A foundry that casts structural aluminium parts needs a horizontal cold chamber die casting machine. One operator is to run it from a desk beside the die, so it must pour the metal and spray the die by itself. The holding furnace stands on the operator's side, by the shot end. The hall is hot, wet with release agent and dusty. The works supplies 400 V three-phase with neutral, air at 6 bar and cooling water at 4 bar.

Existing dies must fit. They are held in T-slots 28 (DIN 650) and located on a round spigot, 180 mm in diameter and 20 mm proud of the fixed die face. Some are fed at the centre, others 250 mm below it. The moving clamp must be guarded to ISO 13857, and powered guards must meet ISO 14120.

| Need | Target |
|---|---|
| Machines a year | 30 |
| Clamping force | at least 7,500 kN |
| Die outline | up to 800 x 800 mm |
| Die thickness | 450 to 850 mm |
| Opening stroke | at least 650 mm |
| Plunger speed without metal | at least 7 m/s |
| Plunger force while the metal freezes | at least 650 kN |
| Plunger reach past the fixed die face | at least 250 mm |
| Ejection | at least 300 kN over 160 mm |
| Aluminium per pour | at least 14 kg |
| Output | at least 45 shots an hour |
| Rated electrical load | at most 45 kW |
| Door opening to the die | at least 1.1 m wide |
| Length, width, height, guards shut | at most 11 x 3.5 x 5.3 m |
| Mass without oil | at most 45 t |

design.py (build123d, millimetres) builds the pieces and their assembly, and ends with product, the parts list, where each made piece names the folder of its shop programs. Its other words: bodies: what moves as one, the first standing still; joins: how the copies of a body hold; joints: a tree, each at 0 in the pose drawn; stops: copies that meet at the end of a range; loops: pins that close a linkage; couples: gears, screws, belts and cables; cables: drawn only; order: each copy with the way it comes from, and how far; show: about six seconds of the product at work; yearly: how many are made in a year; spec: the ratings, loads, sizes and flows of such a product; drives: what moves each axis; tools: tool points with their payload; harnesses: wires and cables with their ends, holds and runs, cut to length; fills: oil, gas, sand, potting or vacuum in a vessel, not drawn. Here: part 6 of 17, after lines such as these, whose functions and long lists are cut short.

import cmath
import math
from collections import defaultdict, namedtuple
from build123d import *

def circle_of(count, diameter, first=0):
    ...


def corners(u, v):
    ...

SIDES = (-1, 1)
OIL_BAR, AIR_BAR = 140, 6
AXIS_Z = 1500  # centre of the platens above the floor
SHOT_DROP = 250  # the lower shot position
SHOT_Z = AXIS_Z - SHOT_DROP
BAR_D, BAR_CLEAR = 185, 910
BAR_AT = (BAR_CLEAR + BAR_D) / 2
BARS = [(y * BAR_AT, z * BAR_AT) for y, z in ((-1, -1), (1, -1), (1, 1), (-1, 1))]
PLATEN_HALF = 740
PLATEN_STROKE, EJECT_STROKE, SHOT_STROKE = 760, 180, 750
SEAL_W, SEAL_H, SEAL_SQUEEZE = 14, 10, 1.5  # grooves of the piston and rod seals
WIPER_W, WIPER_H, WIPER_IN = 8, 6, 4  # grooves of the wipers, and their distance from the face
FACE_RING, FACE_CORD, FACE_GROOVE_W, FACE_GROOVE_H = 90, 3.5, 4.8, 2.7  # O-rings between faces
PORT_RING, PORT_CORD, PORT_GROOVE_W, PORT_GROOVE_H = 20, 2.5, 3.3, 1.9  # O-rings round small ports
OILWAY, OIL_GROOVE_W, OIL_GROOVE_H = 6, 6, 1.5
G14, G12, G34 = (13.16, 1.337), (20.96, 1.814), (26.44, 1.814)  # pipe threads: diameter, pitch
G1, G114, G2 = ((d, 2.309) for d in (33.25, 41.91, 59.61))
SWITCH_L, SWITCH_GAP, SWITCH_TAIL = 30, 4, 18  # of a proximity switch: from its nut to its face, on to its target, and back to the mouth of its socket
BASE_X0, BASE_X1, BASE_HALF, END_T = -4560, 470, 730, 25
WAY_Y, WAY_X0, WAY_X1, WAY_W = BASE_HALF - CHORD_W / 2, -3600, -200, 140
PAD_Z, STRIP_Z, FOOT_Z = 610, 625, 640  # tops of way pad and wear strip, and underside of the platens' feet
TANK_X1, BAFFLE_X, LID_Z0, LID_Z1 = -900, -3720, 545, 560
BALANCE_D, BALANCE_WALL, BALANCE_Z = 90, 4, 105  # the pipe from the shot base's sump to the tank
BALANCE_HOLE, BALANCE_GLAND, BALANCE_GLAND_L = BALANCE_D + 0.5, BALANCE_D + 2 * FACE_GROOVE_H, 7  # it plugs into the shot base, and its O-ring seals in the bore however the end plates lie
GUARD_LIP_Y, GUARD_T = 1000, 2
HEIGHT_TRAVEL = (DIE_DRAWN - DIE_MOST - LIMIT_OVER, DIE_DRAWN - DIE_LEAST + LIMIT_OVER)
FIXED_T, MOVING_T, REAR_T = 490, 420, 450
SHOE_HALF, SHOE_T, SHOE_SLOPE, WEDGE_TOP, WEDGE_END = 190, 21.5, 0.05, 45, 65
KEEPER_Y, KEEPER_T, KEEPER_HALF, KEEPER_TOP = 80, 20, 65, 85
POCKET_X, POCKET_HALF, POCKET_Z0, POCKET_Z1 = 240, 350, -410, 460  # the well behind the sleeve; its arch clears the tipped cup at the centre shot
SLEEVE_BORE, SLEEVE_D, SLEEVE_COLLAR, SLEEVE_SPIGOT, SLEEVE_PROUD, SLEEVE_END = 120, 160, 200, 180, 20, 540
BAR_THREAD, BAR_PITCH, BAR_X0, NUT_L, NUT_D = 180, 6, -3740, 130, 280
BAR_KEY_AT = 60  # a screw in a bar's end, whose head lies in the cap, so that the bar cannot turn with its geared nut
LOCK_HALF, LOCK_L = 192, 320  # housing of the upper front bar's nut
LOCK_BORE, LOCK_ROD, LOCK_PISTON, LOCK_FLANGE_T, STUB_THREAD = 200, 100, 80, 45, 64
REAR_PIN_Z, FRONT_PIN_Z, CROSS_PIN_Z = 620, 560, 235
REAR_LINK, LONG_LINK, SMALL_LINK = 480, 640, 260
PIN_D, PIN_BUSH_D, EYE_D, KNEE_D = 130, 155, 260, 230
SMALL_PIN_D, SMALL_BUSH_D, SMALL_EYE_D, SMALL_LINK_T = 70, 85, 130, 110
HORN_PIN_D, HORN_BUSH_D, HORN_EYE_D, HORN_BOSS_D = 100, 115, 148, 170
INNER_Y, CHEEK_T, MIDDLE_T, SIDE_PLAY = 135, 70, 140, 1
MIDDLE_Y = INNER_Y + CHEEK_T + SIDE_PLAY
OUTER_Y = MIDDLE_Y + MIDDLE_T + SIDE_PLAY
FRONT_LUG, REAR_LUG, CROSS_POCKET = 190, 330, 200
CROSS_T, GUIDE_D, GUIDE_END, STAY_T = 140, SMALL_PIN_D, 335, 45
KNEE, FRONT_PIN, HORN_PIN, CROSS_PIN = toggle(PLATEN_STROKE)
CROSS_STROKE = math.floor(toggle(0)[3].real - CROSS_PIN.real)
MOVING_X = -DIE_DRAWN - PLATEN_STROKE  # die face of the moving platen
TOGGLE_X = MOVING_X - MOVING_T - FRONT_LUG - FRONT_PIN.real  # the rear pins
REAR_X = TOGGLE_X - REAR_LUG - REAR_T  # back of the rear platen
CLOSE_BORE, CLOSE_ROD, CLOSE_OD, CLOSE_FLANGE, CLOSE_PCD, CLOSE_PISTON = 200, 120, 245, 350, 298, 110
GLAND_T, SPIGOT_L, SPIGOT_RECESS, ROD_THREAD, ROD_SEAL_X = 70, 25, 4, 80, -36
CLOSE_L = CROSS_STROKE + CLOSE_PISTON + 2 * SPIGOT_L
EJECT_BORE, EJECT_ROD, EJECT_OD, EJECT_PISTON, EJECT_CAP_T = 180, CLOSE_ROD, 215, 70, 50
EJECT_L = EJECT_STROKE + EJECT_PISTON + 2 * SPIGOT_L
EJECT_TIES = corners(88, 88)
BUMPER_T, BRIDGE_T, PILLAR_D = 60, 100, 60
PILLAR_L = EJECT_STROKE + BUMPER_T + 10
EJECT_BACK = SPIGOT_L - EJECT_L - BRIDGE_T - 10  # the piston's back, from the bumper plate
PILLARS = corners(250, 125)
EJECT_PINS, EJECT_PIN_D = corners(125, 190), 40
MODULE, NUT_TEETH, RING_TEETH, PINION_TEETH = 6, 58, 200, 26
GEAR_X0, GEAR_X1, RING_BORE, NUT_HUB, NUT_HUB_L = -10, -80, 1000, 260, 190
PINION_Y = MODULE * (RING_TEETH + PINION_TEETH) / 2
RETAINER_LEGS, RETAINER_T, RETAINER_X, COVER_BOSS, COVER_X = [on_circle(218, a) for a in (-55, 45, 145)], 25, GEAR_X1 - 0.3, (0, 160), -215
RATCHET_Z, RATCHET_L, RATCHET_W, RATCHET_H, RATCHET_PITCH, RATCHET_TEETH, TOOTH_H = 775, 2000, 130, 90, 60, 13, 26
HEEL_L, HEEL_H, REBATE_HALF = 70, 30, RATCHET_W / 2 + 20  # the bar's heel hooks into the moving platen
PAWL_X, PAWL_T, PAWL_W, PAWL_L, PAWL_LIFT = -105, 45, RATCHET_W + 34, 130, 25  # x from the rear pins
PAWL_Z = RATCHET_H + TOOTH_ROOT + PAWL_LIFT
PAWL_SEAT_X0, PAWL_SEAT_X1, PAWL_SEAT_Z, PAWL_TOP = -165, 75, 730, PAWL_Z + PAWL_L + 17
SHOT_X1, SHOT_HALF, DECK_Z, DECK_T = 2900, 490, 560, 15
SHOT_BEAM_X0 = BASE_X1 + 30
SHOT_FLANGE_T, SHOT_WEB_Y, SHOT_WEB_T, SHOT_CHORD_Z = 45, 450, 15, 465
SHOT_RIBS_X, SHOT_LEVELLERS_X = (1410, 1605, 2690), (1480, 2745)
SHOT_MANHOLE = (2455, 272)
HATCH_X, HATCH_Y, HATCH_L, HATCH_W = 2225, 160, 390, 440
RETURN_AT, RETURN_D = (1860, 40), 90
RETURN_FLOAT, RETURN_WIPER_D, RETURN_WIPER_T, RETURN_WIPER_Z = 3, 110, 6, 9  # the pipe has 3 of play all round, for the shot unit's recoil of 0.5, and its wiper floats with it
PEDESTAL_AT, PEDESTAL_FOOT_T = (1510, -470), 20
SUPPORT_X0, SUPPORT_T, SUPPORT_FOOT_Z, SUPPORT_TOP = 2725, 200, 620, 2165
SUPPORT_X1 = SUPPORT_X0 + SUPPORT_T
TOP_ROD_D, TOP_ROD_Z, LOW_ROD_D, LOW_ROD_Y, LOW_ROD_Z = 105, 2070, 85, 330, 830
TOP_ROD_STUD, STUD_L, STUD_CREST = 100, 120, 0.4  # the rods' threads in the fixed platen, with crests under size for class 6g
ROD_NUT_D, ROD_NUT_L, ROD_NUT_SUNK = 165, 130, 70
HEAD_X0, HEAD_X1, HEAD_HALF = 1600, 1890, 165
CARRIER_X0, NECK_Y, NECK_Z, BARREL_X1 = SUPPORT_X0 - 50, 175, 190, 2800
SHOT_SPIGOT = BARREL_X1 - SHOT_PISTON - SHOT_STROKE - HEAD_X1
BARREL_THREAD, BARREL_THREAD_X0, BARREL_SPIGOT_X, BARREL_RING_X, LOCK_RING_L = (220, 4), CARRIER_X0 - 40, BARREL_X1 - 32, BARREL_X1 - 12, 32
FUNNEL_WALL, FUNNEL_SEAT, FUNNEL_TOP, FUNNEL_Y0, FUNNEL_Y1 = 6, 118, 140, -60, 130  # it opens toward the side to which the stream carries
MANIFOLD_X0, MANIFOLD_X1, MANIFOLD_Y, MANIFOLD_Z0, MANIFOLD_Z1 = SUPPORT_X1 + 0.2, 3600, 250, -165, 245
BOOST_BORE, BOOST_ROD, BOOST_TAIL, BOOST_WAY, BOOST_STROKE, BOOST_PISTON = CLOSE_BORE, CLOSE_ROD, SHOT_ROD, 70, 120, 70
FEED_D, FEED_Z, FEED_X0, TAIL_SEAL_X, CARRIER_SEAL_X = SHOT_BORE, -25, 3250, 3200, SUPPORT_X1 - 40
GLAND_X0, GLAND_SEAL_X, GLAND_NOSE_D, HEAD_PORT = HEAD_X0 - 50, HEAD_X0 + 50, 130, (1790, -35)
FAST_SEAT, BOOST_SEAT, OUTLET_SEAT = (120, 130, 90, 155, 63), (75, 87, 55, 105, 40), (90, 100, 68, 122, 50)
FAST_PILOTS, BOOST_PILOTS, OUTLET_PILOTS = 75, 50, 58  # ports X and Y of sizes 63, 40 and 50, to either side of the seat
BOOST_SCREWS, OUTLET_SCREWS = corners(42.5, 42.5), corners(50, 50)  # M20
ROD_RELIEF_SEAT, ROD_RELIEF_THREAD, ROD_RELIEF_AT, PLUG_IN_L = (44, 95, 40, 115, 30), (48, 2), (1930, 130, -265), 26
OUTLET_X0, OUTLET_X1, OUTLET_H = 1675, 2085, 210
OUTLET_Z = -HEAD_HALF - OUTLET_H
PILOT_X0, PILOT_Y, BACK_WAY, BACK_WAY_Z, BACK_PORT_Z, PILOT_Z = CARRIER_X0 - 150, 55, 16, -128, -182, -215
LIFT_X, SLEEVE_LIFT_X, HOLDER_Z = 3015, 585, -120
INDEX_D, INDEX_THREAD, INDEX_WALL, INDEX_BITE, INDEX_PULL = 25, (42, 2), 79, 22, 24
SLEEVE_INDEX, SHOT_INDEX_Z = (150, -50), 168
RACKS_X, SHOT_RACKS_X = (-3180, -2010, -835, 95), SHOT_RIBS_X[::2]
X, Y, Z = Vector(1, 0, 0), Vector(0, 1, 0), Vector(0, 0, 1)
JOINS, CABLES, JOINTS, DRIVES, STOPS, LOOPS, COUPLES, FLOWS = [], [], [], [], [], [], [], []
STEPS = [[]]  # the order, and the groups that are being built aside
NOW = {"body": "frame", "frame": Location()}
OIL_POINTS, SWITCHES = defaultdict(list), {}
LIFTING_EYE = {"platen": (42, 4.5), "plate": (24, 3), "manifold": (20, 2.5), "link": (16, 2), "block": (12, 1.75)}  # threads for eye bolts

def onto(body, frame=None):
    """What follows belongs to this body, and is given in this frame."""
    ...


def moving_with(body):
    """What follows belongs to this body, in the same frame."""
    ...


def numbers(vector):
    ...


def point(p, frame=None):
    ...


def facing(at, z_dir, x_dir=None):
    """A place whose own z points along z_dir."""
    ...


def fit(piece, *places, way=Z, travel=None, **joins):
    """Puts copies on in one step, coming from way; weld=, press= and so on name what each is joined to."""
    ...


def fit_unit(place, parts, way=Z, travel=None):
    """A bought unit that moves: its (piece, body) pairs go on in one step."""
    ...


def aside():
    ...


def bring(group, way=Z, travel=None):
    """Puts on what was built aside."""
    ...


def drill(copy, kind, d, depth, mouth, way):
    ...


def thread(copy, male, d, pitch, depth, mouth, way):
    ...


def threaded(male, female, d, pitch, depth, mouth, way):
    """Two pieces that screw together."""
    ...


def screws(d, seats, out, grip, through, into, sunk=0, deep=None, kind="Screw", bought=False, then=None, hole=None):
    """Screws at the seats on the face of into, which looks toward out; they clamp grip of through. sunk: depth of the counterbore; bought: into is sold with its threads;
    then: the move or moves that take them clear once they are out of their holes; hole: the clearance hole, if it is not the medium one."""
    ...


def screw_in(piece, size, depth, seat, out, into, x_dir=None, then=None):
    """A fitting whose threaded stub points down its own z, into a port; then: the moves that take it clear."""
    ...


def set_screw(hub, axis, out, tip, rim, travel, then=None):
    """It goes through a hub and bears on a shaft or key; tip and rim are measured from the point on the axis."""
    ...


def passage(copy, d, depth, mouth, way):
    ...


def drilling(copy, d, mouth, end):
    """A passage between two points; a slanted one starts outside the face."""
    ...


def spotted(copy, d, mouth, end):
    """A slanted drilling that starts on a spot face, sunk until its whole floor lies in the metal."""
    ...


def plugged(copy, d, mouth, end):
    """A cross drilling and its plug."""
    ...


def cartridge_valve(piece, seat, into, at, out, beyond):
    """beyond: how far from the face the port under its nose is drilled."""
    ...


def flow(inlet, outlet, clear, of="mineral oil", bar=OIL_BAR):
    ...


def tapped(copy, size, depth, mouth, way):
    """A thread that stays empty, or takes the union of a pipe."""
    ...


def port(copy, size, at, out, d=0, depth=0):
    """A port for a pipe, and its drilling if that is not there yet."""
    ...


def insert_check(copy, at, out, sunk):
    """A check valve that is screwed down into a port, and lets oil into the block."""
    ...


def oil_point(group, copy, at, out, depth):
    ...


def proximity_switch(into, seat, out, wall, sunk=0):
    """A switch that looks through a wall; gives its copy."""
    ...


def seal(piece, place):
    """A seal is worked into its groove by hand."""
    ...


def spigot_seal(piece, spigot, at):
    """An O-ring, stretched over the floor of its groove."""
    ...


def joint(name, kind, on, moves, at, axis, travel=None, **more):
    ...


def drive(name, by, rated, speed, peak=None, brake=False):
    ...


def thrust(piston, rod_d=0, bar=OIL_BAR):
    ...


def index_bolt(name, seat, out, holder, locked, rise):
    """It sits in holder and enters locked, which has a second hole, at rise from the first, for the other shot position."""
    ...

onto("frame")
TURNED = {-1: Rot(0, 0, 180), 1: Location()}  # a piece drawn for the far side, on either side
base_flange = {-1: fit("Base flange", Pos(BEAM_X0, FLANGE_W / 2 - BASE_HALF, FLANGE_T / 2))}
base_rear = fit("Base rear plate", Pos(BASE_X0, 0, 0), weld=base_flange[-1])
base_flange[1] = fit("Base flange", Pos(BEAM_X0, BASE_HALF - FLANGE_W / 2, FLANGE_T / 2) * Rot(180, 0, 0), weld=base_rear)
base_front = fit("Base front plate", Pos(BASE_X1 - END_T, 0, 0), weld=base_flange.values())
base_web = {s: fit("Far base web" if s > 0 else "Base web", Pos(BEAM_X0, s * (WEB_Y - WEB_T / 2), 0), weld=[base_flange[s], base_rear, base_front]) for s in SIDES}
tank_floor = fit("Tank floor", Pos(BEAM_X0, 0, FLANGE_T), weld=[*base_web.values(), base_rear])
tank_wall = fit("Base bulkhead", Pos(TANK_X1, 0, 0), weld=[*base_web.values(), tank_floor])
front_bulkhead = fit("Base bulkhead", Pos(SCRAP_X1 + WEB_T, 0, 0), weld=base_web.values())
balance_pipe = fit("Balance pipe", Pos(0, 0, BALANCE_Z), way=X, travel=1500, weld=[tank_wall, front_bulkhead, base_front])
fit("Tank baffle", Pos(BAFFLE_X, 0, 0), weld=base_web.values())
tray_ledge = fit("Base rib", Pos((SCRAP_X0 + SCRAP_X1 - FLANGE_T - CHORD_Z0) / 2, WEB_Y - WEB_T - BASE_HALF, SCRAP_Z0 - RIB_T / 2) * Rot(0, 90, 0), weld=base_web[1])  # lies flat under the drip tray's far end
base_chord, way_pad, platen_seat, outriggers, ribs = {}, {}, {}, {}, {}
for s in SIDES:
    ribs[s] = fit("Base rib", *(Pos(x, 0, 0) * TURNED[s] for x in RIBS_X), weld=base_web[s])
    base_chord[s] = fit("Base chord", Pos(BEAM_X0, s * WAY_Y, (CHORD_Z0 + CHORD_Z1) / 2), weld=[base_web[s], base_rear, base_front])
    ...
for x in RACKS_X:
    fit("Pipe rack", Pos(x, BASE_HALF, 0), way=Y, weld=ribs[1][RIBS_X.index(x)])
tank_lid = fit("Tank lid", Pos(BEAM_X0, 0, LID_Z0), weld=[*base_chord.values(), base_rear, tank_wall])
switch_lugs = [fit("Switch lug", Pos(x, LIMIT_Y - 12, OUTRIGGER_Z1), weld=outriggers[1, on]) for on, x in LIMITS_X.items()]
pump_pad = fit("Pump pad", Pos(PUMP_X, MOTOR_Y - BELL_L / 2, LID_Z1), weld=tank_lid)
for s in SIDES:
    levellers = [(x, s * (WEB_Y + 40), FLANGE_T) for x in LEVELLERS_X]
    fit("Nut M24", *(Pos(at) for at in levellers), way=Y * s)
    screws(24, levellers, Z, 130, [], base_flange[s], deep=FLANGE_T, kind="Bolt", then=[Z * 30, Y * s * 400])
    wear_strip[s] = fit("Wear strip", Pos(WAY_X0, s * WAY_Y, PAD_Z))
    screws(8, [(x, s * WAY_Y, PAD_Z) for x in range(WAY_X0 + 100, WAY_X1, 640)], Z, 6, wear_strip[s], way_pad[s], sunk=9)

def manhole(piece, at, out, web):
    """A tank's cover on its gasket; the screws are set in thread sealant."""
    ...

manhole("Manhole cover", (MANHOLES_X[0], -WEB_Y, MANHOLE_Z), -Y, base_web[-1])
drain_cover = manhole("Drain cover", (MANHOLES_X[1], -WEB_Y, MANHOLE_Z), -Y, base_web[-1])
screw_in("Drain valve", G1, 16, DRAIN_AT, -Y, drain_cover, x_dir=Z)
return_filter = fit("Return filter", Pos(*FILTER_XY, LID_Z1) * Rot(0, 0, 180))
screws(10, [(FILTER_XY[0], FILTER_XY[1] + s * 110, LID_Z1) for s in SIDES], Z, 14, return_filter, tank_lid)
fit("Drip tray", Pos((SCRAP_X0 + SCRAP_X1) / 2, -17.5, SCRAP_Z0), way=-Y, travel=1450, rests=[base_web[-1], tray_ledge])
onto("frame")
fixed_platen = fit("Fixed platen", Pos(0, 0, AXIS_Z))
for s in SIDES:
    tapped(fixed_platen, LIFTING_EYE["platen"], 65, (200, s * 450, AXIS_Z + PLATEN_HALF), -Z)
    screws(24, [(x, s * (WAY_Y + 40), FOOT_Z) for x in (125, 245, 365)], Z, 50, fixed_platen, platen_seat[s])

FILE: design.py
def shoes(slab, x, top):
    """The shoes of a platen, with their oilways, and the threads by which it is lifted."""
    for s in SIDES:
        tapped(slab, LIFTING_EYE["platen"], 65, (x, s * 450, top), -Z)
        place, out = Pos(x, s * WAY_Y, STRIP_Z - AXIS_Z) * TURNED[s], Y * s
        at = lambda *p: point(p, place)
        wedge = fit("Shoe wedge", place, way=out)
        shoe = fit("Platen shoe", place, way=-Z)
        keeper = fit("Shoe keeper", place, way=out)
        screws(12, [at(k * 40, KEEPER_Y, 68) for k in SIDES], out, KEEPER_T - 8, keeper, slab, sunk=8)
        drill(keeper, "clearance", 10, KEEPER_T, at(0, KEEPER_Y + KEEPER_T, 10), -out)  # wide, to let the shoe rise and fall
        screws(8, [at(0, KEEPER_Y, 10)], out, KEEPER_T, [], shoe, deep=15, then=out * 100)
        screws(12, [at(20, KEEPER_Y + KEEPER_T, 32)], out, 15, [], keeper, deep=KEEPER_Y + KEEPER_T - WEDGE_END)  # pushes the wedge
        screws(12, [at(-20, WEDGE_END, 32)], out, KEEPER_Y + KEEPER_T - WEDGE_END - 10, keeper, wedge, sunk=10, deep=25)  # draws it back and locks it
        oil_point(NOW["body"], slab, at(0, PLATEN_HALF - WAY_Y, WEDGE_TOP + 105), out, PLATEN_HALF - WAY_Y + 4)
        passage(slab, OILWAY, 109, at(0, 0, WEDGE_TOP), Z)
        passage(wedge, 24, WEDGE_TOP, at(0, 0, WEDGE_TOP), -Z)
        passage(shoe, OILWAY, WEDGE_TOP, at(0, 0, 0), Z)


# Moving platen with the ejector
MOVING = Pos(MOVING_X, 0, AXIS_Z)
onto("moving platen", MOVING)
aside()
moving_platen = fit("Moving platen", Location())
shoes(moving_platen, -MOVING_T / 2, PLATEN_HALF)
for x, s in ((-MOVING_T, -1), (0, 1)):
    fit("Tie bar bush", *(Pos(x, *at) * TURNED[s] for at in BARS), way=X * s, press=moving_platen)
    for at in BARS:
        seal("Tie bar wiper", Pos(x - s * (WIPER_IN + WIPER_W), *at) * TURNED[s])
for y, z in BARS:  # the room between two bushes holds their oil
    oil_point("moving platen", moving_platen, Vector(-MOVING_T / 2, math.copysign(PLATEN_HALF, y), z), Y * math.copysign(1, y), PLATEN_HALF - BAR_AT - BAR_D / 2)
for y in SIDES:
    fit("Toggle bush", *(facing((-MOVING_T - FRONT_LUG, y * (MIDDLE_Y + MIDDLE_T / 2), z * FRONT_PIN_Z), Y) for z in SIDES), way=Y * y, press=moving_platen)
pillars = [screw_in("Ejector pillar", (42, 3), 60, (-MOVING_T, *at), -X, moving_platen) for at in PILLARS]
BUMPER_X, BRIDGE_X = -MOVING_T - EJECT_STROKE - BUMPER_T, -MOVING_T - PILLAR_L
aside()
bridge = fit("Ejector bridge", Pos(BRIDGE_X, 0, 0))
seal("Closing rod seal", Pos(BRIDGE_X + ROD_SEAL_X, 0, 0))
seal("Rod wiper", Pos(BRIDGE_X - WIPER_IN - WIPER_W, 0, 0))
spigot_seal("Ejector O-ring", bridge, (BRIDGE_X - BRIDGE_T - SPIGOT_L / 2, 0, 0))
EJECT_ENDS = {"B": port(bridge, G34, (BRIDGE_X - 48, 0, -170), -Z, 16, 96)}
passage(bridge, 14, SPIGOT_L + BRIDGE_T - 46, (BRIDGE_X - BRIDGE_T - SPIGOT_L, 0, -73), X)
flow((BRIDGE_X - 48, 0, -165), (BRIDGE_X - BRIDGE_T - SPIGOT_L - 20, 0, -73), 12)
SWITCHES["ejector back"] = proximity_switch(bridge, (BUMPER_X - SWITCH_GAP - SWITCH_L, 0, 135), -X, 24, BRIDGE_T - 24)
onto("ejector", MOVING)
aside()
eject_piston = fit("Ejector piston", Pos(BUMPER_X, 0, 0))
seal("Ejector piston seal", Pos(BUMPER_X + EJECT_BACK + 28, 0, 0))
bring("ejector piston", -X)
bumper = fit("Bumper plate", Pos(BUMPER_X, 0, 0), way=X)
screws(16, [(BUMPER_X, *at) for at in circle_of(3, 76)], X, 32, bumper, eject_piston, sunk=28, deep=28)
fit("Bumper bush", *(Pos(BUMPER_X, *at) for at in PILLARS), way=X, press=bumper)
SWITCHES["ejector out"] = proximity_switch(bumper, (BUMPER_X + BUMPER_T - SWITCH_GAP - SWITCH_L, 0, 200), -X, SWITCH_GAP + SWITCH_L, BUMPER_T - SWITCH_GAP - SWITCH_L)
tapped(bumper, LIFTING_EYE["block"], 20, (BUMPER_X + BUMPER_T / 2, 50, 230), -Z)
for at in EJECT_PINS:
    screw_in("Ejector pin", (30, 3.5), 40, (BUMPER_X + BUMPER_T, *at), X, bumper)
onto("moving platen", MOVING)
eject_barrel = fit("Ejector barrel", Pos(BRIDGE_X - BRIDGE_T, 0, 0), way=-X)
EJECT_CAP_X = BRIDGE_X - BRIDGE_T - EJECT_L
aside()
eject_cap = fit("Ejector cap", Pos(EJECT_CAP_X, 0, 0))
spigot_seal("Ejector O-ring", eject_cap, (EJECT_CAP_X + SPIGOT_L / 2, 0, 0))
EJECT_ENDS["A"] = port(eject_cap, G34, (EJECT_CAP_X - EJECT_CAP_T / 2, 0, -112), -Z, 22, 72)
passage(eject_cap, 22, SPIGOT_L + EJECT_CAP_T / 2 + 4, (EJECT_CAP_X + SPIGOT_L, 0, -45), -X)
flow((EJECT_CAP_X - EJECT_CAP_T / 2, 0, -107), (EJECT_CAP_X + SPIGOT_L - 2, 0, -45), 8)
bring("ejector cap", -X)
for at in EJECT_TIES:
    tie = fit("Ejector tie rod", facing((BRIDGE_X - BRIDGE_T, *at), -X), way=-X)
    drill(bridge, "M24", 24, 44, (BRIDGE_X - BRIDGE_T, *at), X)
    threaded(tie, bridge, 24, 3, 35, (BRIDGE_X - BRIDGE_T, *at), X)
    drill(eject_cap, "clearance", 26, EJECT_CAP_T, (EJECT_CAP_X, *at), -X)
    thread(tie, True, 24, 3, 40, (EJECT_CAP_X - EJECT_CAP_T + 12, *at), -X)
    fit("Nut M24", facing((EJECT_CAP_X - EJECT_CAP_T, *at), -X), way=-X)
bring("ejector", -X)
for pillar, at in zip(pillars, PILLARS):
    screws(24, [(BRIDGE_X, *at)], -X, 45, bridge, pillar, sunk=BRIDGE_T - 45)
joint("ejector", "slide", "moving platen", "ejector", (BUMPER_X, 0, 0), X, (0, EJECT_STROKE))
drive("ejector", (eject_barrel, eject_piston), thrust(EJECT_BORE), 75)
STOPS += [{"joint": "ejector", "at": 0, "between": [eject_piston, eject_cap]}, {"joint": "ejector", "at": EJECT_STROKE, "between": [eject_piston, bridge]}]
moving_steps = STEPS.pop()  # it goes on after the toggles

# Rear platen with crosshead and closing cylinder
REAR, TOGGLE = Pos(REAR_X, 0, AXIS_Z), Pos(TOGGLE_X, 0, AXIS_Z)
onto("rear platen", REAR)
aside()
rear_platen = fit("Rear platen", Location())
shoes(rear_platen, REAR_T / 2, REAR_PIN_Z + EYE_D / 2)
guide_bars = [screw_in("Guide bar", (56, 4), 70, (REAR_T - CROSS_POCKET, s * BAR_AT, 0), X, rear_platen) for s in SIDES]
aside()
gland = fit("Closing gland", Location())
seal("Closing rod seal", Pos(ROD_SEAL_X + 20, 0, 0))
seal("Rod wiper", Pos(SPIGOT_L - WIPER_IN - WIPER_W, 0, 0))
spigot_seal("Closing O-ring", gland, (-GLAND_T - SPIGOT_L / 2, 0, 0))
OPEN_PORT = Vector(-40, CLOSE_FLANGE / 2 - 2, 0)
drill(gland, "spot face", 44, 2, OPEN_PORT + Y * 2, -Y)
OPEN_END = port(gland, G1, OPEN_PORT, Y, 20, OPEN_PORT.Y - 74)
passage(gland, 18, GLAND_T + SPIGOT_L + OPEN_PORT.X + 4, (-GLAND_T - SPIGOT_L, 80, 0), X)
flow(OPEN_PORT - Y * 5, (-GLAND_T - SPIGOT_L - 20, 80, 0), 16)
onto("crosshead", TOGGLE)
close_rod = fit("Closing rod", Pos(CROSS_PIN.real, 0, 0), way=-X)
PISTON_X = REAR_X - GLAND_T - CLOSE_L + SPIGOT_L - TOGGLE_X
drill(close_rod, "counterbore", 33.1, 8, (PISTON_X + 5, 0, 0), X)
passage(close_rod, 13.5, CROSS_STROKE + 70, (PISTON_X + 13, 0, 0), X)
fit("Transducer magnet", Pos(PISTON_X + 5, 0, 0), way=-X, glue=close_rod)
seal("Face O-ring", facing((PISTON_X + CLOSE_PISTON + FACE_GROOVE_H / 2, 0, 0), X))
aside()
close_piston = fit("Closing piston", Pos(PISTON_X, 0, 0))
for s in SIDES:
    drill(close_piston, "pin spanner", 16, 20, (PISTON_X, s * 68, 0), X)
seal("Closing piston seal", Pos(PISTON_X + (CLOSE_PISTON - SEAL_W) / 2, 0, 0))
bring("closing piston", -X)
for copy, male, length in ((close_rod, True, CLOSE_PISTON - 5), (close_piston, False, CLOSE_PISTON)):
    thread(copy, male, ROD_THREAD, 3, length, (PISTON_X + CLOSE_PISTON, 0, 0), -X)
onto("rear platen", REAR)
close_barrel = fit("Closing barrel", Pos(-GLAND_T, 0, 0), way=-X)
aside()
close_cap = fit("Closing cap", Pos(-GLAND_T - CLOSE_L, 0, 0))
spigot_seal("Closing O-ring", close_cap, (SPIGOT_L / 2 - GLAND_T - CLOSE_L, 0, 0))
bring("closing cap", -X)
CAP_BACK = Vector(-2 * GLAND_T - CLOSE_L, 0, 0)
transducer = fit("Stroke transducer", facing(CAP_BACK, -X), way=-X, travel=CROSS_STROKE + 170)
drill(close_cap, "port", 18, 25, CAP_BACK, X)
threaded(transducer, close_cap, 18, 1.5, 20, CAP_BACK, X)
passage(close_cap, 13.5, GLAND_T + SPIGOT_L, CAP_BACK, X)
screws(24, [(-GLAND_T - CLOSE_L, *at) for at in circle_of(6, CLOSE_PCD, 30)], -X, GLAND_T, close_cap, close_barrel)
bring("closing cylinder", -X)
for at in circle_of(6, CLOSE_PCD, 30):
    screws(24, [(0, *at)], -X, GLAND_T + 50, [gland, close_barrel], rear_platen, deep=40, kind="Bolt", then=Vector(0, *at) * 6)
onto("crosshead", TOGGLE)
aside()
crosshead = fit("Crosshead", Pos(CROSS_PIN.real, 0, 0))
for s in SIDES:
    bush = fit("Crosshead bush", Pos(CROSS_PIN.real, s * BAR_AT, 0) * Rot(90 - 90 * s, 0, 0), way=X, press=crosshead)
    oil_point("rear platen", crosshead, Vector(CROSS_PIN.real, s * (BAR_AT + 75), 0), Y * s, 34)
    passage(bush, OILWAY, 9, (CROSS_PIN.real, s * (BAR_AT + SMALL_BUSH_D / 2 + 0.5), 0), Y * -s)
    tapped(crosshead, LIFTING_EYE["link"], 27, (CROSS_PIN.real, s * 300, 75), -Z)
HALVES = {1: ("upper", Location()), -1: ("lower", Rot(180, 0, 0))}


def in_toggle(at, y=0):
    return Vector(at.real, y, at.imag)


def between(a, b, y=0):
    """The place of a link whose first eye is at a and whose own x points to b."""
    return Pos(in_toggle(a, y)) * Rot(0, -math.degrees(cmath.phase(b - a)), 0)


def flange_screws(d, circle, at, y, s, grip, pin, cheek, toward):
    """Two screws through a pin's flange, on the line to the point toward."""
    screws(d, [in_toggle(at + k * circle / 2 * (toward - at) / abs(toward - at), y) for k in SIDES], Y * s, grip, pin, cheek)


def oiled_pin(group, pin, d, at, face, middle, along=X):
    """An oilway from the pin's flange, at y = face, to the groove in its bush, at y = middle.
    It comes out toward along: square to the load of the locked toggle, where the pin is free of bending stress."""
    oil_point(group, pin, in_toggle(at, face), Y * math.copysign(1, face), abs(face - middle) + 4)
    passage(pin, OILWAY, d / 2, in_toggle(at, middle) + along * d / 2, -along)


for half, turned in HALVES.values():
    onto(f"{half} small link", TOGGLE * turned)
    aside()
    small_link = fit("Small link", between(CROSS_PIN, HORN_PIN))
    for bush, place in (("Crosshead bush", Pos(in_toggle(CROSS_PIN)) * Rot(0, 0, 90)), ("Horn bush", facing(in_toggle(HORN_PIN), Y))):
        fit(bush, place, way=Y, press=small_link)
    bring(f"{half} small link")
    onto("crosshead", TOGGLE * turned)
    pin = fit("Crosshead pin", facing(in_toggle(CROSS_PIN, SMALL_LINK_T / 2 + 56), Y), way=Y)
    flange_screws(10, 98, CROSS_PIN, SMALL_LINK_T / 2 + 56, 1, 12, pin, crosshead, CROSS_PIN + 1j)
    oiled_pin("rear platen", pin, SMALL_PIN_D, CROSS_PIN, SMALL_LINK_T / 2 + 68, 0)
    joint(f"{half} small link", "hinge", "crosshead", f"{half} small link", in_toggle(CROSS_PIN), Y)
onto("crosshead", TOGGLE)
bring("crosshead", X)
rod_nut = fit("Low rod end nut", Pos(CROSS_PIN.real + CROSS_T / 2, 0, 0), way=X)
thread(close_rod, True, LOW_ROD_D, 4, 77, (CROSS_PIN.real + CROSS_T / 2 - 4, 0, 0), X)
thread(rod_nut, False, LOW_ROD_D, 4, ROD_NUT_SUNK - 2, (CROSS_PIN.real + CROSS_T / 2, 0, 0), X)
onto("rear platen", TOGGLE)
bring("rear platen", Z, 1800)
joint("die height", "slide", "frame", "rear platen", (-REAR_LUG - REAR_T / 2, 0, 0), X, HEIGHT_TRAVEL)
joint("clamp", "slide", "rear platen", "crosshead", (CROSS_PIN.real, 0, 0), X, (0, CROSS_STROKE))
joint("moving platen", "slide", "rear platen", "moving platen", (MOVING_X - TOGGLE_X - MOVING_T / 2, 0, 0), X)
drive("clamp", (close_barrel, close_rod), thrust(CLOSE_BORE), 125)
STOPS += [{"joint": "clamp", "at": 0, "between": [close_piston, close_cap]}, {"joint": "clamp", "at": CROSS_STROKE, "between": [close_piston, gland]}]

# Toggles
REAR_PIN = complex(0, REAR_PIN_Z)
PIN_FACE, HORN_FACE = OUTER_Y + CHEEK_T, MIDDLE_Y + MIDDLE_T


def long_link_pin(at, other, s, cheek, cap_way, clear=None):
    along = in_toggle((other - at) / LONG_LINK)
    pin = fit("Toggle pin", facing(in_toggle(at, s * PIN_FACE), Y * s, along), way=Y * s)
    screws(12, [in_toggle(at, s * PIN_FACE) + along * 85], Y * s, 14, pin, cheek)  # keeps the pin from turning
    oiled_pin("rear platen" if at == KNEE else "moving platen", pin, PIN_D, at, s * (PIN_FACE + 14), s * (MIDDLE_Y + MIDDLE_T / 2), along.cross(Y * s))
    cap = fit("Pin cap", facing(in_toggle(at, s * INNER_Y), Y * -s, along), way=cap_way)
    screws(10, [in_toggle(at, s * INNER_Y)], Y * -s, 4, cap, pin, sunk=10, then=clear)


packs = []
for half, turned in HALVES.values():
    frame, rear_links = TOGGLE * turned, {}
    onto("rear platen", frame)
    joint(f"{half} rear link", "hinge", "rear platen", f"{half} rear link", in_toggle(REAR_PIN), Y)
    moving_with(f"{half} rear link")
    for s, hand in zip(SIDES, "AB"):
        body, middle = f"{half} long link {hand}", s * (MIDDLE_Y + MIDDLE_T / 2)
        onto(f"{half} rear link", frame)
        aside()
        rear_links[s] = fit("Rear link", between(REAR_PIN, KNEE, middle))
        fit("Toggle bush", *(facing(in_toggle(at, middle), Y) for at in (REAR_PIN, KNEE)), way=Y, press=rear_links[s])
        onto(body, frame)
        inner = fit("Long link", between(KNEE, FRONT_PIN, s * (INNER_Y + CHEEK_T / 2)), way=Y * -s)
        cheek = fit("Long link", between(KNEE, FRONT_PIN, s * (OUTER_Y + CHEEK_T / 2)), way=Y * s)
        edge = (FRONT_PIN - KNEE) / LONG_LINK * 1j
        for leaf, y in ((inner, INNER_Y), (cheek, OUTER_Y)):
            tapped(leaf, LIFTING_EYE["link"], 27, in_toggle((KNEE + FRONT_PIN) / 2 + edge * KNEE_D / 2, s * (y + CHEEK_T / 2)), in_toggle(-edge))
        long_link_pin(KNEE, FRONT_PIN, s, cheek, Y * -s)
        set_screw(inner, in_toggle(KNEE, s * (INNER_Y + CHEEK_T / 2)), in_toggle(edge * 1j), (PIN_D - 0.04) / 2, KNEE_D / 2, 300)  # in the eye's unloaded end: keeps the link against the caps, clear of the rear link
        bring(body, X, 1200)
        packs.append((body, frame, s, cheek))
        joint(body, "hinge", f"{half} rear link", body, in_toggle(KNEE, middle), Y)
        LOOPS.append({"between": [body, "moving platen"], "at": numbers(point(in_toggle(FRONT_PIN, middle))), "axis": [0, 1, 0]})
        onto("rear platen", frame)
        pin = fit("Toggle pin", facing(in_toggle(REAR_PIN, s * PIN_FACE), Y * s), way=Y * s)
        flange_screws(12, 170, REAR_PIN, s * PIN_FACE, s, 14, pin, rear_platen, REAR_PIN + 1)
        oiled_pin("rear platen", pin, PIN_D, REAR_PIN, s * (PIN_FACE + 14), middle, Z * s)
    onto(f"{half} rear link", frame)
    pin = fit("Horn pin", facing(in_toggle(HORN_PIN, HORN_FACE), Y, in_toggle(KNEE - REAR_PIN)), way=Y)
    flange_screws(10, 122, HORN_PIN, HORN_FACE, 1, 12, pin, rear_links[1], REAR_PIN)
    oiled_pin("rear platen", pin, HORN_PIN_D, HORN_PIN, HORN_FACE + 12, 0, in_toggle((KNEE - REAR_PIN) / REAR_LINK))
    set_screw(rear_links[-1], in_toggle(HORN_PIN, MIDDLE_T / 2 - HORN_FACE), in_toggle((KNEE - REAR_PIN) / REAR_LINK * -1j), (HORN_PIN_D - 0.04) / 2, HORN_BOSS_D / 2, 40, Y * -1500)
    LOOPS.append({"between": [f"{half} small link", f"{half} rear link"], "at": numbers(point(in_toggle(HORN_PIN))), "axis": [0, 1, 0]})
STEPS.append(moving_steps)
onto("moving platen")
bring("moving platen", [X * 950, Z * 1800])
for body, frame, s, cheek in packs:
    onto(body, frame)
    if body.startswith("upper"):
        long_link_pin(FRONT_PIN, KNEE, s, cheek, Z, Z * 300)
    else:  # the cap comes down behind the ejector, its screws under the platen
        long_link_pin(FRONT_PIN, KNEE, s, cheek, [Y * -3 * s, X * -270, Z * -1800], [X * 50, Z * 330, X * 1900, Z * -2500])
onto("rear platen", TOGGLE)
for s, guide in zip(SIDES, guide_bars):
    stay = fit("Guide bar stay", Pos(GUIDE_END, s * BAR_AT, 0), way=Y * s)
    screws(24, [(GUIDE_END, s * BAR_AT, 0)], X, STAY_T, stay, guide, then=Y * s * 500)
LOCKED_X = math.ceil(CROSS_PIN.real + CROSS_STROKE) + CROSS_T / 2 + SWITCH_GAP + SWITCH_L
SWITCHES["clamp locked"] = proximity_switch(stay, (LOCKED_X, BAR_AT, 62), X, LOCKED_X - GUIDE_END, GUIDE_END + STAY_T - LOCKED_X)

# Tie bars and their nuts
onto("frame", Pos(0, 0, AXIS_Z))
tie_bars = fit("Tie bar", *(Pos(0, *at) for at in BARS), way=X, travel=4400)
for bar, (y, z) in zip(tie_bars, BARS):
    nut = fit("Front nut", Pos(FIXED_T, y, z), way=X)
    thread(bar, True, BAR_THREAD, BAR_PITCH, NUT_L + 10, (FIXED_T - 10, y, z), X)
    thread(nut, False, BAR_THREAD, BAR_PITCH, NUT_L, (FIXED_T, y, z), X)
    drill(nut, "tommy bar", 22, 25, (FIXED_T + NUT_L / 2, y + NUT_D / 2, z), -Y)
    drill(bar, "M64", STUB_THREAD, 92, (FIXED_T + NUT_L, y, z), -X)
    if y < 0 < z:
        stub = fit("Bar draw stub", Pos(FIXED_T + NUT_L, y, z), way=X)
        for s in SIDES:
            drill(stub, "pin spanner", 16, 20, (FIXED_T + NUT_L + LOCK_PISTON, y + s * 76, z), -X)
        thread(stub, True, STUB_THREAD, 4, 72, (FIXED_T + NUT_L - 8, y, z), -X)
        thread(bar, False, STUB_THREAD, 4, 86, (FIXED_T + NUT_L, y, z), -X)
        seal("Closing piston seal", Pos(FIXED_T + NUT_L + (LOCK_PISTON - SEAL_W) / 2, y, z))
        bar_lock = fit("Bar lock housing", Pos(FIXED_T, y, z), way=X)
        screws(20, [(FIXED_T, y + u, z + v) for u, v in corners(140, 165) + corners(65, 165)], X, 160, bar_lock, fixed_platen, sunk=LOCK_L - 160, deep=40)
        lock_port = port(bar_lock, G14, Vector(FIXED_T + LOCK_L - 70, y, z + LOCK_HALF), Z, 6, LOCK_HALF - LOCK_BORE / 2 + 1)
        aside()
        flange = fit("Bar lock flange", Pos(FIXED_T + LOCK_L, y, z))
        seal("Shot rod seal", Pos(FIXED_T + LOCK_L, y, z))
        spigot_seal("Closing O-ring", flange, (FIXED_T + LOCK_L - SPIGOT_L / 2, y, z))
        bring("bar lock flange", X)
        screws(20, [(FIXED_T + LOCK_L, y + u, z + v) for u, v in circle_of(8, 240)], X, LOCK_FLANGE_T - 5, flange, bar_lock, sunk=5, deep=50)
    else:
        key_at = Vector(FIXED_T + NUT_L, y, z + BAR_KEY_AT)
        screws(12, [key_at], X, 0, [], bar, deep=30)
        cap = fit("Nut cap", Pos(FIXED_T + NUT_L, y, z), way=X)
        drill(cap, "key", 18.5, 15, key_at, X)
        screws(20, [(FIXED_T, y + u, z + v) for u, v in corners(114, 114)], X, NUT_L + 40, cap, fixed_platen)

# Die height gearing
onto("ring gear", REAR)
ring_gear = fit("Ring gear", Rot(45 + 180 / RING_TEETH, 0, 0), way=-X)
joint("ring gear", "hinge", "rear platen", "ring gear", (GEAR_X1 / 2, 0, 0), X)
onto("rear platen", REAR)
for at in circle_of(4, RING_BORE - 90, 45):
    screw_in("Ring roller", (24, 3), 36, (0, *at), -X, rear_platen)
cover_bosses = {}
for k, (bar, (y, z)) in enumerate(zip(tie_bars, BARS), 1):
    corner = Pos(0, y, z) * Rot(math.degrees(math.atan2(z, y)) - 45, 0, 0)
    onto(f"geared nut {k}", REAR * corner)
    nut = fit("Geared nut", Rot(45, 0, 0), way=-X)
    thread(nut, False, BAR_THREAD, BAR_PITCH, NUT_HUB_L, (0, 0, 0), -X)
    thread(bar, True, BAR_THREAD, BAR_PITCH, 900, (BAR_X0 - REAR_X, 0, 0), X)
    joint(f"geared nut {k}", "hinge", "rear platen", f"geared nut {k}", (GEAR_X1 / 2, 0, 0), X)
    COUPLES.append({"follows": f"geared nut {k}", "drive": "die height", "ratio": 360 / BAR_PITCH, "between": [nut, bar]})
    onto("rear platen", REAR * corner)
    retainer = fit("Nut retainer", Pos(RETAINER_X, 0, 0), way=-X)
    screws(24, [(0, *at) for at in RETAINER_LEGS], -X, RETAINER_T - RETAINER_X, retainer, rear_platen, deep=50, kind="Bolt")
    cover_bosses[retainer] = point((0, *COVER_BOSS), corner)
COUPLES.append({"follows": "ring gear", "drive": "geared nut 1", "ratio": -NUT_TEETH / RING_TEETH, "between": [ring_gear, "Geared nut-1"]})
onto("rear platen", REAR * Pos(0, PINION_Y, 0))
aside()
bracket = fit("Die height motor bracket", Location())
height_motor = fit_unit(facing((GEAR_X1 - 25, 0, 0), X, Z), [("Die height motor", "rear platen"), ("Die height motor shaft", "pinion")], way=-X)
screws(12, [(GEAR_X1 - 25, 0, s * 53) for s in SIDES], -X, 16, height_motor[0], bracket, deep=14)
moving_with("pinion")
pinion = fit("Die height pinion", Location(), way=X, press=height_motor[1])
moving_with("rear platen")
bring("die height motor", -X)
screws(20, [(0, 0, s * 125) for s in SIDES], -X, 55, bracket, rear_platen, sunk=-30 - GEAR_X1, deep=35)
joint("pinion", "hinge", "rear platen", "pinion", (GEAR_X1 / 2, 0, 0), X)
COUPLES.append({"follows": "pinion", "drive": "ring gear", "ratio": -RING_TEETH / PINION_TEETH, "between": [pinion, ring_gear]})
drive("die height", height_motor, 55_000, 2)  # 600 N m through 26 : 58 into four threads M180 x 6, less the friction of threads and collars
onto("rear platen", REAR)
gear_cover = fit("Gear cover", facing((COVER_X - GUARD_T, 0, 0), X, -Z), way=-X, travel=1100)
for retainer, at in cover_bosses.items():
    screws(10, [at + X * COVER_X], -X, GUARD_T, gear_cover, retainer)

# Safety ratchet
onto("rear platen", TOGGLE * Pos(PAWL_X, 0, RATCHET_Z))
pawl_housing = fit("Pawl housing", Location())
screws(24, [(x, s * (INNER_Y + CHEEK_T / 2), PAWL_SEAT_Z - RATCHET_Z) for x in (PAWL_SEAT_X0 + 30, PAWL_SEAT_X1 - 40) for s in SIDES], Z, 50, pawl_housing, rear_platen)
aside()
pawl_cylinder = fit_unit(Pos(0, 0, PAWL_TOP), [("Pawl cylinder", "rear platen"), ("Pawl cylinder rod", "pawl")])
moving_with("pawl")
pawl = fit("Pawl", Pos(0, 0, PAWL_Z), way=-Z)
drill(pawl, "M10", 10, 23, (0, 0, PAWL_Z + PAWL_L), -Z)
drill(pawl, "counterbore", 16.2, 1, (0, 0, PAWL_Z + PAWL_L), -Z)
threaded(pawl_cylinder[1], pawl, 10, 1.5, 16, (0, 0, PAWL_Z + PAWL_L - 1), -Z)
moving_with("rear platen")
bring("pawl")
screws(8, [(u, v, PAWL_TOP) for u, v in corners(37, 25)[::2]], Z, 20, pawl_cylinder[0], pawl_housing, sunk=55, deep=15)
joint("safety pawl", "slide", "rear platen", "pawl", (0, 0, PAWL_Z + PAWL_L / 2), -Z, (0, PAWL_LIFT))
drive("safety pawl", pawl_cylinder, thrust(50, 16, AIR_BAR), 200)
SWITCHES["pawl lifted"] = proximity_switch(pawl_housing, (PAWL_T / 2 + SWITCH_GAP + SWITCH_L, 0, PAWL_Z + PAWL_L - 12), X, SWITCH_GAP + SWITCH_L, PAWL_SEAT_X1 - PAWL_T / 2 - SWITCH_GAP - SWITCH_L)
onto("moving platen", MOVING)
ratchet = fit("Ratchet bar", Pos(0, 0, RATCHET_Z), way=[Z * 0.4, X * 1100, Z * 800])
screws(24, [(-HEEL_L - 45, s * RATCHET_W / 4, PLATEN_HALF) for s in SIDES], Z, 55, ratchet, moving_platen, sunk=RATCHET_Z + RATCHET_H - PLATEN_HALF - 55)

# Shot base
onto("frame")
aside()
joint_plate = fit("Shot base joint plate", Pos(BASE_X1, 0, 0))
shot_flange = {s: fit("Shot base flange", Pos(SHOT_BEAM_X0, s * (SHOT_HALF - 95), SHOT_FLANGE_T / 2) * Rot(90 + 90 * s, 0, 0), weld=joint_plate) for s in SIDES}
shot_end = fit("Shot base end plate", Pos(SHOT_X1 - END_T, 0, 0), weld=shot_flange.values())
shot_web = {s: fit("Far shot base web" if s > 0 else "Shot base web", Pos(SHOT_BEAM_X0, s * (SHOT_WEB_Y - SHOT_WEB_T / 2), 0), weld=[shot_flange[s], joint_plate, shot_end]) for s in SIDES}
fit("Shot base floor", Pos(SHOT_BEAM_X0, 0, SHOT_FLANGE_T), weld=[*shot_web.values(), joint_plate, shot_end])
shot_chord = {}
for s in SIDES:
    ribs[s] = fit("Shot base rib", *(Pos(x, 0, 0) * TURNED[s] for x in SHOT_RIBS_X), weld=shot_web[s])
    fit("Lifting lug", Pos(sum(SHOT_RIBS_X[:2]) / 2, 0, 0) * TURNED[s], weld=shot_web[s])
    shot_chord[s] = fit("Shot base chord", Pos(SHOT_BEAM_X0, s * (SHOT_HALF - 30), 0), weld=shot_web[s])
for x in SHOT_RACKS_X:
    fit("Pipe rack", Pos(x, SHOT_HALF, 0), way=Y, weld=ribs[1][SHOT_RIBS_X.index(x)])
deck = fit("Shot base deck", Pos(0, 0, DECK_Z), weld=[*shot_chord.values(), joint_plate, shot_end])
cheeks = {s: fit("Shot base cheek", Pos(0, s * (SHOT_HALF - 25), DECK_Z), weld=deck) for s in SIDES}
fit("Support saddle", Pos(0, 0, DECK_Z), weld=deck)
pedestal_seat = fit("Pedestal seat", Pos(*PEDESTAL_AT, DECK_Z), weld=deck)
spigot_seal("Face O-ring", joint_plate, (BASE_X1 + BALANCE_GLAND_L - FACE_GROOVE_W / 2, 0, BALANCE_Z))
bring("shot base", X)
flow((*RETURN_AT, DECK_Z), (TANK_X1 - 20, 0, BALANCE_Z), 70, bar=0.1)
for s in SIDES:
    screws(20, [(BASE_X1, s * (SHOT_HALF + 25), z) for z in (90, 230, 370)], X, 30, joint_plate, base_front, then=Y * s * 400)
    levellers = [(x, s * (SHOT_HALF - 18), SHOT_FLANGE_T) for x in SHOT_LEVELLERS_X]
    fit("Nut M24", *(Pos(at) for at in levellers), way=Y * s)
    screws(24, levellers, Z, 115, [], shot_flange[s], deep=SHOT_FLANGE_T, kind="Bolt", then=[Z * 25, Y * s * 300])
manhole("Manhole cover", (SHOT_MANHOLE[0], -SHOT_WEB_Y, SHOT_MANHOLE[1]), -Y, shot_web[-1])
hatch = fit("Deck hatch", Pos(HATCH_X, HATCH_Y, DECK_Z))  # on liquid gasket, above the oil's level
screws(10, [(HATCH_X + u * (HATCH_L / 2 - 20), HATCH_Y + v * (HATCH_W / 2 - 20), DECK_Z) for u in (-1, 0, 1) for v in (-1, 0, 1) if u or v], Z, 12, hatch, deck)
shield = fit("Hose shield", Pos(2210, SHOT_HALF - 48, DECK_Z))
screws(8, [(x, SHOT_HALF - 75, DECK_Z) for x in (2050, 2370)], Z, 3, shield, deck, deep=17)
return_gland = fit("Return gland", Pos(*RETURN_AT, DECK_Z))
seal("Return wiper", Pos(*RETURN_AT, DECK_Z + RETURN_WIPER_Z))
screws(12, [(RETURN_AT[0] + u, RETURN_AT[1] + v, DECK_Z) for u, v in circle_of(4, 155, 30)], Z, 17, return_gland, deck, sunk=5, deep=13)

# Sleeve, on its lift cylinder
SHOT = Pos(0, 0, SHOT_Z)
sleeve_lift = fit_unit(Pos(SLEEVE_LIFT_X, 0, 0), [("Sleeve lift cylinder", "frame"), ("Sleeve lift rod", "sleeve")], way=X)
screws(12, [(SLEEVE_LIFT_X + u, v, DECK_Z) for u, v in corners(40, 85)], Z, 15, sleeve_lift[0], deck, sunk=5, deep=15)
onto("sleeve", SHOT)
sleeve = fit("Shot sleeve", Location(), way=-X, travel=700)
holder = fit("Sleeve holder", Location(), way=X)
screws(8, [(POCKET_X + 30, 0, SLEEVE_D / 2 - 1)], Z, 12, holder, sleeve, sunk=FUNNEL_SEAT - SLEEVE_D / 2 - 11, deep=8, then=X * 500)  # short, to leave 7 of the sleeve's wall
drill(sleeve, "spot face", 13.5, 1, (POCKET_X + 30, 0, SLEEVE_D / 2), -Z)
screws(10, [(SLEEVE_LIFT_X, s * 44, HOLDER_Z) for s in SIDES], -Z, 18, sleeve_lift[1], holder, deep=12)
funnel = fit("Pour funnel", Location(), way=[Z * 40, X * 500])
screws(8, [(POCKET_X + 30, s * 40, FUNNEL_SEAT) for s in SIDES], Z, FUNNEL_TOP - FUNNEL_SEAT, funnel, holder, then=X * 500)
index_bolt("sleeve lock", (POCKET_X + INDEX_WALL, *SLEEVE_INDEX), X, holder, fixed_platen, SHOT_DROP)
UNLOCKED = {"ladle": 90, "sleeve lock": INDEX_PULL, "shot lock": INDEX_PULL}
joint("sleeve height", "slide", "frame", "sleeve", (SLEEVE_LIFT_X, 0, -300), Z, (0, SHOT_DROP), after={**UNLOCKED, "shot height": SHOT_DROP})

# Shot rods and support plate
onto("frame")
RODS = [("Top", TOP_ROD_D, 0, TOP_ROD_Z), *(("Low", LOW_ROD_D, s * LOW_ROD_Y, LOW_ROD_Z) for s in SIDES)]
shot_rods = []
for kind, d, y, z in RODS:
    tie = fit(f"{kind} shot rod", Pos(0, y, z), way=X)
    stud = min(d, TOP_ROD_STUD)
    drill(fixed_platen, f"M{stud}", stud, STUD_L + 20, (FIXED_T, y, z), -X)
    threaded(tie, fixed_platen, stud, 4, STUD_L, (FIXED_T, y, z), -X)
    for x in (FIXED_T, SUPPORT_X0 - ROD_NUT_L) if kind == "Low" else (SUPPORT_X0 - ROD_NUT_L,):
        threaded(tie, fit(f"{kind} rod nut", Pos(x, y, z) * Rot(45, 0, 0), way=X, travel=SUPPORT_X1 + 20 - x), d, 4, ROD_NUT_L, (x, y, z), X)
    shot_rods.append(tie)
support = fit("Support plate", Pos(SUPPORT_X0, 0, 0), way=X)
for s in SIDES:
    tapped(support, LIFTING_EYE["plate"], 36, (SUPPORT_X0 + SUPPORT_T / 2, s * 105, SUPPORT_TOP), -Z)
for tie, (kind, d, y, z) in zip(shot_rods, RODS):
    threaded(tie, fit(f"{kind} rod end nut", Pos(SUPPORT_X1 - ROD_NUT_SUNK, y, z) * Rot(45, 0, 0), way=X), d, 4, ROD_NUT_SUNK - 2, (SUPPORT_X1 - ROD_NUT_SUNK, y, z), X)
    thread(tie, True, d, 4, SUPPORT_T - ROD_NUT_SUNK, (SUPPORT_X0, y, z), X)  # the inner nut runs on over this

for s in SIDES:
    screws(24, [(SUPPORT_X0 + 70, s * (SHOT_HALF - 50), 670)], Y * s, 50, cheeks[s], support)
shot_lift = fit_unit(Pos(LIFT_X, 0, 0), [("Shot lift cylinder", "frame"), ("Shot lift rod", "shot unit")], way=X)
screws(16, [(SUPPORT_X1, y, 910 + z) for y, z in corners(60, 20)], X, 36, shot_lift[0], support, sunk=LIFT_X + 32 - SUPPORT_X1)

# Shot cylinder
onto("shot unit", SHOT)
return_pipe = fit("Return pipe", Pos(*RETURN_AT, OUTLET_Z), way=[Z * 620, Y * 1500])
aside()
carrier = fit("Shot carrier", Location())
seal("Closing rod seal", Pos(CARRIER_SEAL_X, 0, 0))
tapped(carrier, LIFTING_EYE["link"], 27, (BARREL_X1, 0, NECK_Z), -Z)
spigot_seal("Closing O-ring", carrier, (MANIFOLD_X0 + SPIGOT_L / 2, 0, 0))
seal("Port O-ring", facing((MANIFOLD_X0 - PORT_GROOVE_H / 2, PILOT_Y, BACK_WAY_Z), X))
aside()
barrel = fit("Shot barrel", Location())
lock_ring = fit("Barrel lock ring", Pos(CARRIER_X0 - LOCK_RING_L, 0, 0), way=X)
spigot_seal("Closing O-ring", barrel, (BARREL_RING_X, 0, 0))
bring("shot barrel", -X)
thread(barrel, True, *BARREL_THREAD, BARREL_SPIGOT_X - 2 - BARREL_THREAD_X0, (BARREL_THREAD_X0, 0, 0), X)
thread(lock_ring, False, *BARREL_THREAD, LOCK_RING_L, (CARRIER_X0, 0, 0), -X)
thread(carrier, False, *BARREL_THREAD, BARREL_SPIGOT_X - CARRIER_X0 - 8, (CARRIER_X0, 0, 0), X)
onto("plunger", SHOT)
aside()
shot_piston = fit("Shot piston", Location())
seal("Shot piston seal", Pos(BARREL_X1 - 67, 0, 0))
bring("shot piston", -X, 1000)
onto("shot unit", SHOT)
aside()
shot_head = fit("Shot head", Location())
tapped(shot_head, LIFTING_EYE["link"], 22, ((HEAD_X0 + HEAD_X1) / 2, 0, HEAD_HALF), -Z)
spigot_seal("Shot O-ring", shot_head, (HEAD_X1 + SHOT_SPIGOT / 2, 0, 0))
bring("shot head", -X)
for at in circle_of(12, 282, 15):
    screws(20, [(HEAD_X1, *at)], X, 60, barrel, shot_head, then=Vector(0, *at) * 4)
aside()
shot_gland = fit("Shot gland", Location())
seal("Shot rod seal", Pos(GLAND_SEAL_X, 0, 0))
seal("Shot rod wiper", Pos(GLAND_X0 + WIPER_IN + WIPER_W, 0, 0) * Rot(0, 0, 180))
spigot_seal("Shot O-ring", shot_gland, (HEAD_X0 + SPIGOT_L / 2, 0, 0))
bring("shot gland", -X)
screws(20, [(HEAD_X0, *at) for at in circle_of(8, 270, 22.5)], -X, HEAD_X0 - GLAND_X0, shot_gland, shot_head)
aside()
outlet = fit("Outlet block", Location())
seal("Face O-ring", Pos(*HEAD_PORT, -HEAD_HALF - FACE_GROOVE_H / 2))
seal("Face O-ring", Pos(*RETURN_AT, OUTLET_Z + FACE_GROOVE_H / 2))
bring("outlet block", -Z)
OUTLET_AT = Vector(OUTLET_X1, -55, OUTLET_Z + 85)
drilling(shot_head, BOOST_WAY, (*HEAD_PORT, -HEAD_HALF), (*HEAD_PORT, -25))  # from the rod side, through the outlet valve, to the return pipe
drilling(outlet, BOOST_WAY, (*HEAD_PORT, -HEAD_HALF), (*HEAD_PORT, OUTLET_AT.Z - 15))
OUTLET_BEND = Vector(OUTLET_X1 - 70, 58, OUTLET_AT.Z - 5)
plugged(outlet, 56, (OUTLET_BEND.X, 130, OUTLET_BEND.Z), (OUTLET_BEND.X, OUTLET_AT.Y, OUTLET_BEND.Z))
plugged(outlet, 56, (OUTLET_X1, OUTLET_BEND.Y, OUTLET_BEND.Z - 5), (RETURN_AT[0], OUTLET_BEND.Y, OUTLET_BEND.Z - 5))
drilling(outlet, BOOST_WAY, (*RETURN_AT, OUTLET_Z), (*RETURN_AT, OUTLET_BEND.Z + 28))
drilling(outlet, 8, OUTLET_AT + Z * OUTLET_PILOTS, (HEAD_PORT[0], OUTLET_AT.Y, OUTLET_AT.Z + OUTLET_PILOTS))  # X, from the rod side
spotted(outlet, 8, OUTLET_AT - Z * OUTLET_PILOTS, (*RETURN_AT, OUTLET_AT.Z - OUTLET_PILOTS))  # Y, to the return pipe
flow((HEAD_X1, 0, -57), OUTLET_AT + Vector(-8, 0, OUTLET_PILOTS), 6)
flow(OUTLET_AT + Vector(-8, 3, -OUTLET_PILOTS), (*RETURN_AT, OUTLET_Z - 100), 6, bar=10)
flow(OUTLET_BEND - Y * 50, (*RETURN_AT, OUTLET_Z - 100), 45, bar=10)
for s in SIDES:
    tapped(outlet, LIFTING_EYE["block"], 20, (1900, s * 130, -HEAD_HALF - 25), Y * -s)
passage(return_pipe, RETURN_D - 14, 580, (*RETURN_AT, OUTLET_Z), -Z)
flow((HEAD_X1, 0, -57), (OUTLET_X1 - OUTLET_SEAT[3] - 10, OUTLET_AT.Y, OUTLET_AT.Z), 14)
screws(20, [(x, y, -HEAD_HALF) for x in (HEAD_PORT[0] - 75, HEAD_PORT[0], HEAD_PORT[0] + 75) for y in (-110, 110)], -Z, OUTLET_H - 40, outlet, shot_head, sunk=40)
valve = cartridge_valve("Outlet valve", OUTLET_SEAT, outlet, OUTLET_AT, X, OUTLET_X1 - HEAD_PORT[0])
screws(20, [OUTLET_AT + Vector(0, *at) for at in OUTLET_SCREWS], X, 32, valve, outlet, sunk=8)
rod_relief = cartridge_valve("Rod side relief valve", ROD_RELIEF_SEAT, outlet, ROD_RELIEF_AT, Y, ROD_RELIEF_AT[1] - OUTLET_AT.Y + 10)
drill(outlet, "port", ROD_RELIEF_THREAD[0], 26, ROD_RELIEF_AT, -Y)
threaded(rod_relief, outlet, *ROD_RELIEF_THREAD, 20, ROD_RELIEF_AT, -Y)
flow((HEAD_X1, 0, -57), Vector(ROD_RELIEF_AT) - Y * (ROD_RELIEF_SEAT[3] + 15), 14)
insert_check(outlet, (OUTLET_X1 - PLUG_IN_L, PILOT_Y, PILOT_Z), X, 0)
aside()
pilot_pipe = fit("Pilot pipe", Pos(0, PILOT_Y, PILOT_Z))
spigot_seal("Neck O-ring", pilot_pipe, (OUTLET_X1 - 15, PILOT_Y, PILOT_Z))
bring("pilot pipe", X, 60)
aside()
pilot_block = fit("Pilot block", Location())
seal("Port O-ring", facing((PILOT_X0 + PORT_GROOVE_H / 2, PILOT_Y, PILOT_Z), X))
seal("Port O-ring", facing((CARRIER_X0 - PORT_GROOVE_H / 2, PILOT_Y, BACK_PORT_Z), X))
bring("pilot block", -Z)
# The plunger is drawn back by oil from the manifold, through carrier, pilot block, pipe and check valve
drilling(carrier, BACK_WAY, (MANIFOLD_X0, PILOT_Y, BACK_WAY_Z), (CARRIER_X0 - 4, PILOT_Y, BACK_PORT_Z - 1))
drilling(pilot_block, BACK_WAY, (CARRIER_X0, PILOT_Y, BACK_PORT_Z), (PILOT_X0 - 4, PILOT_Y, PILOT_Z))
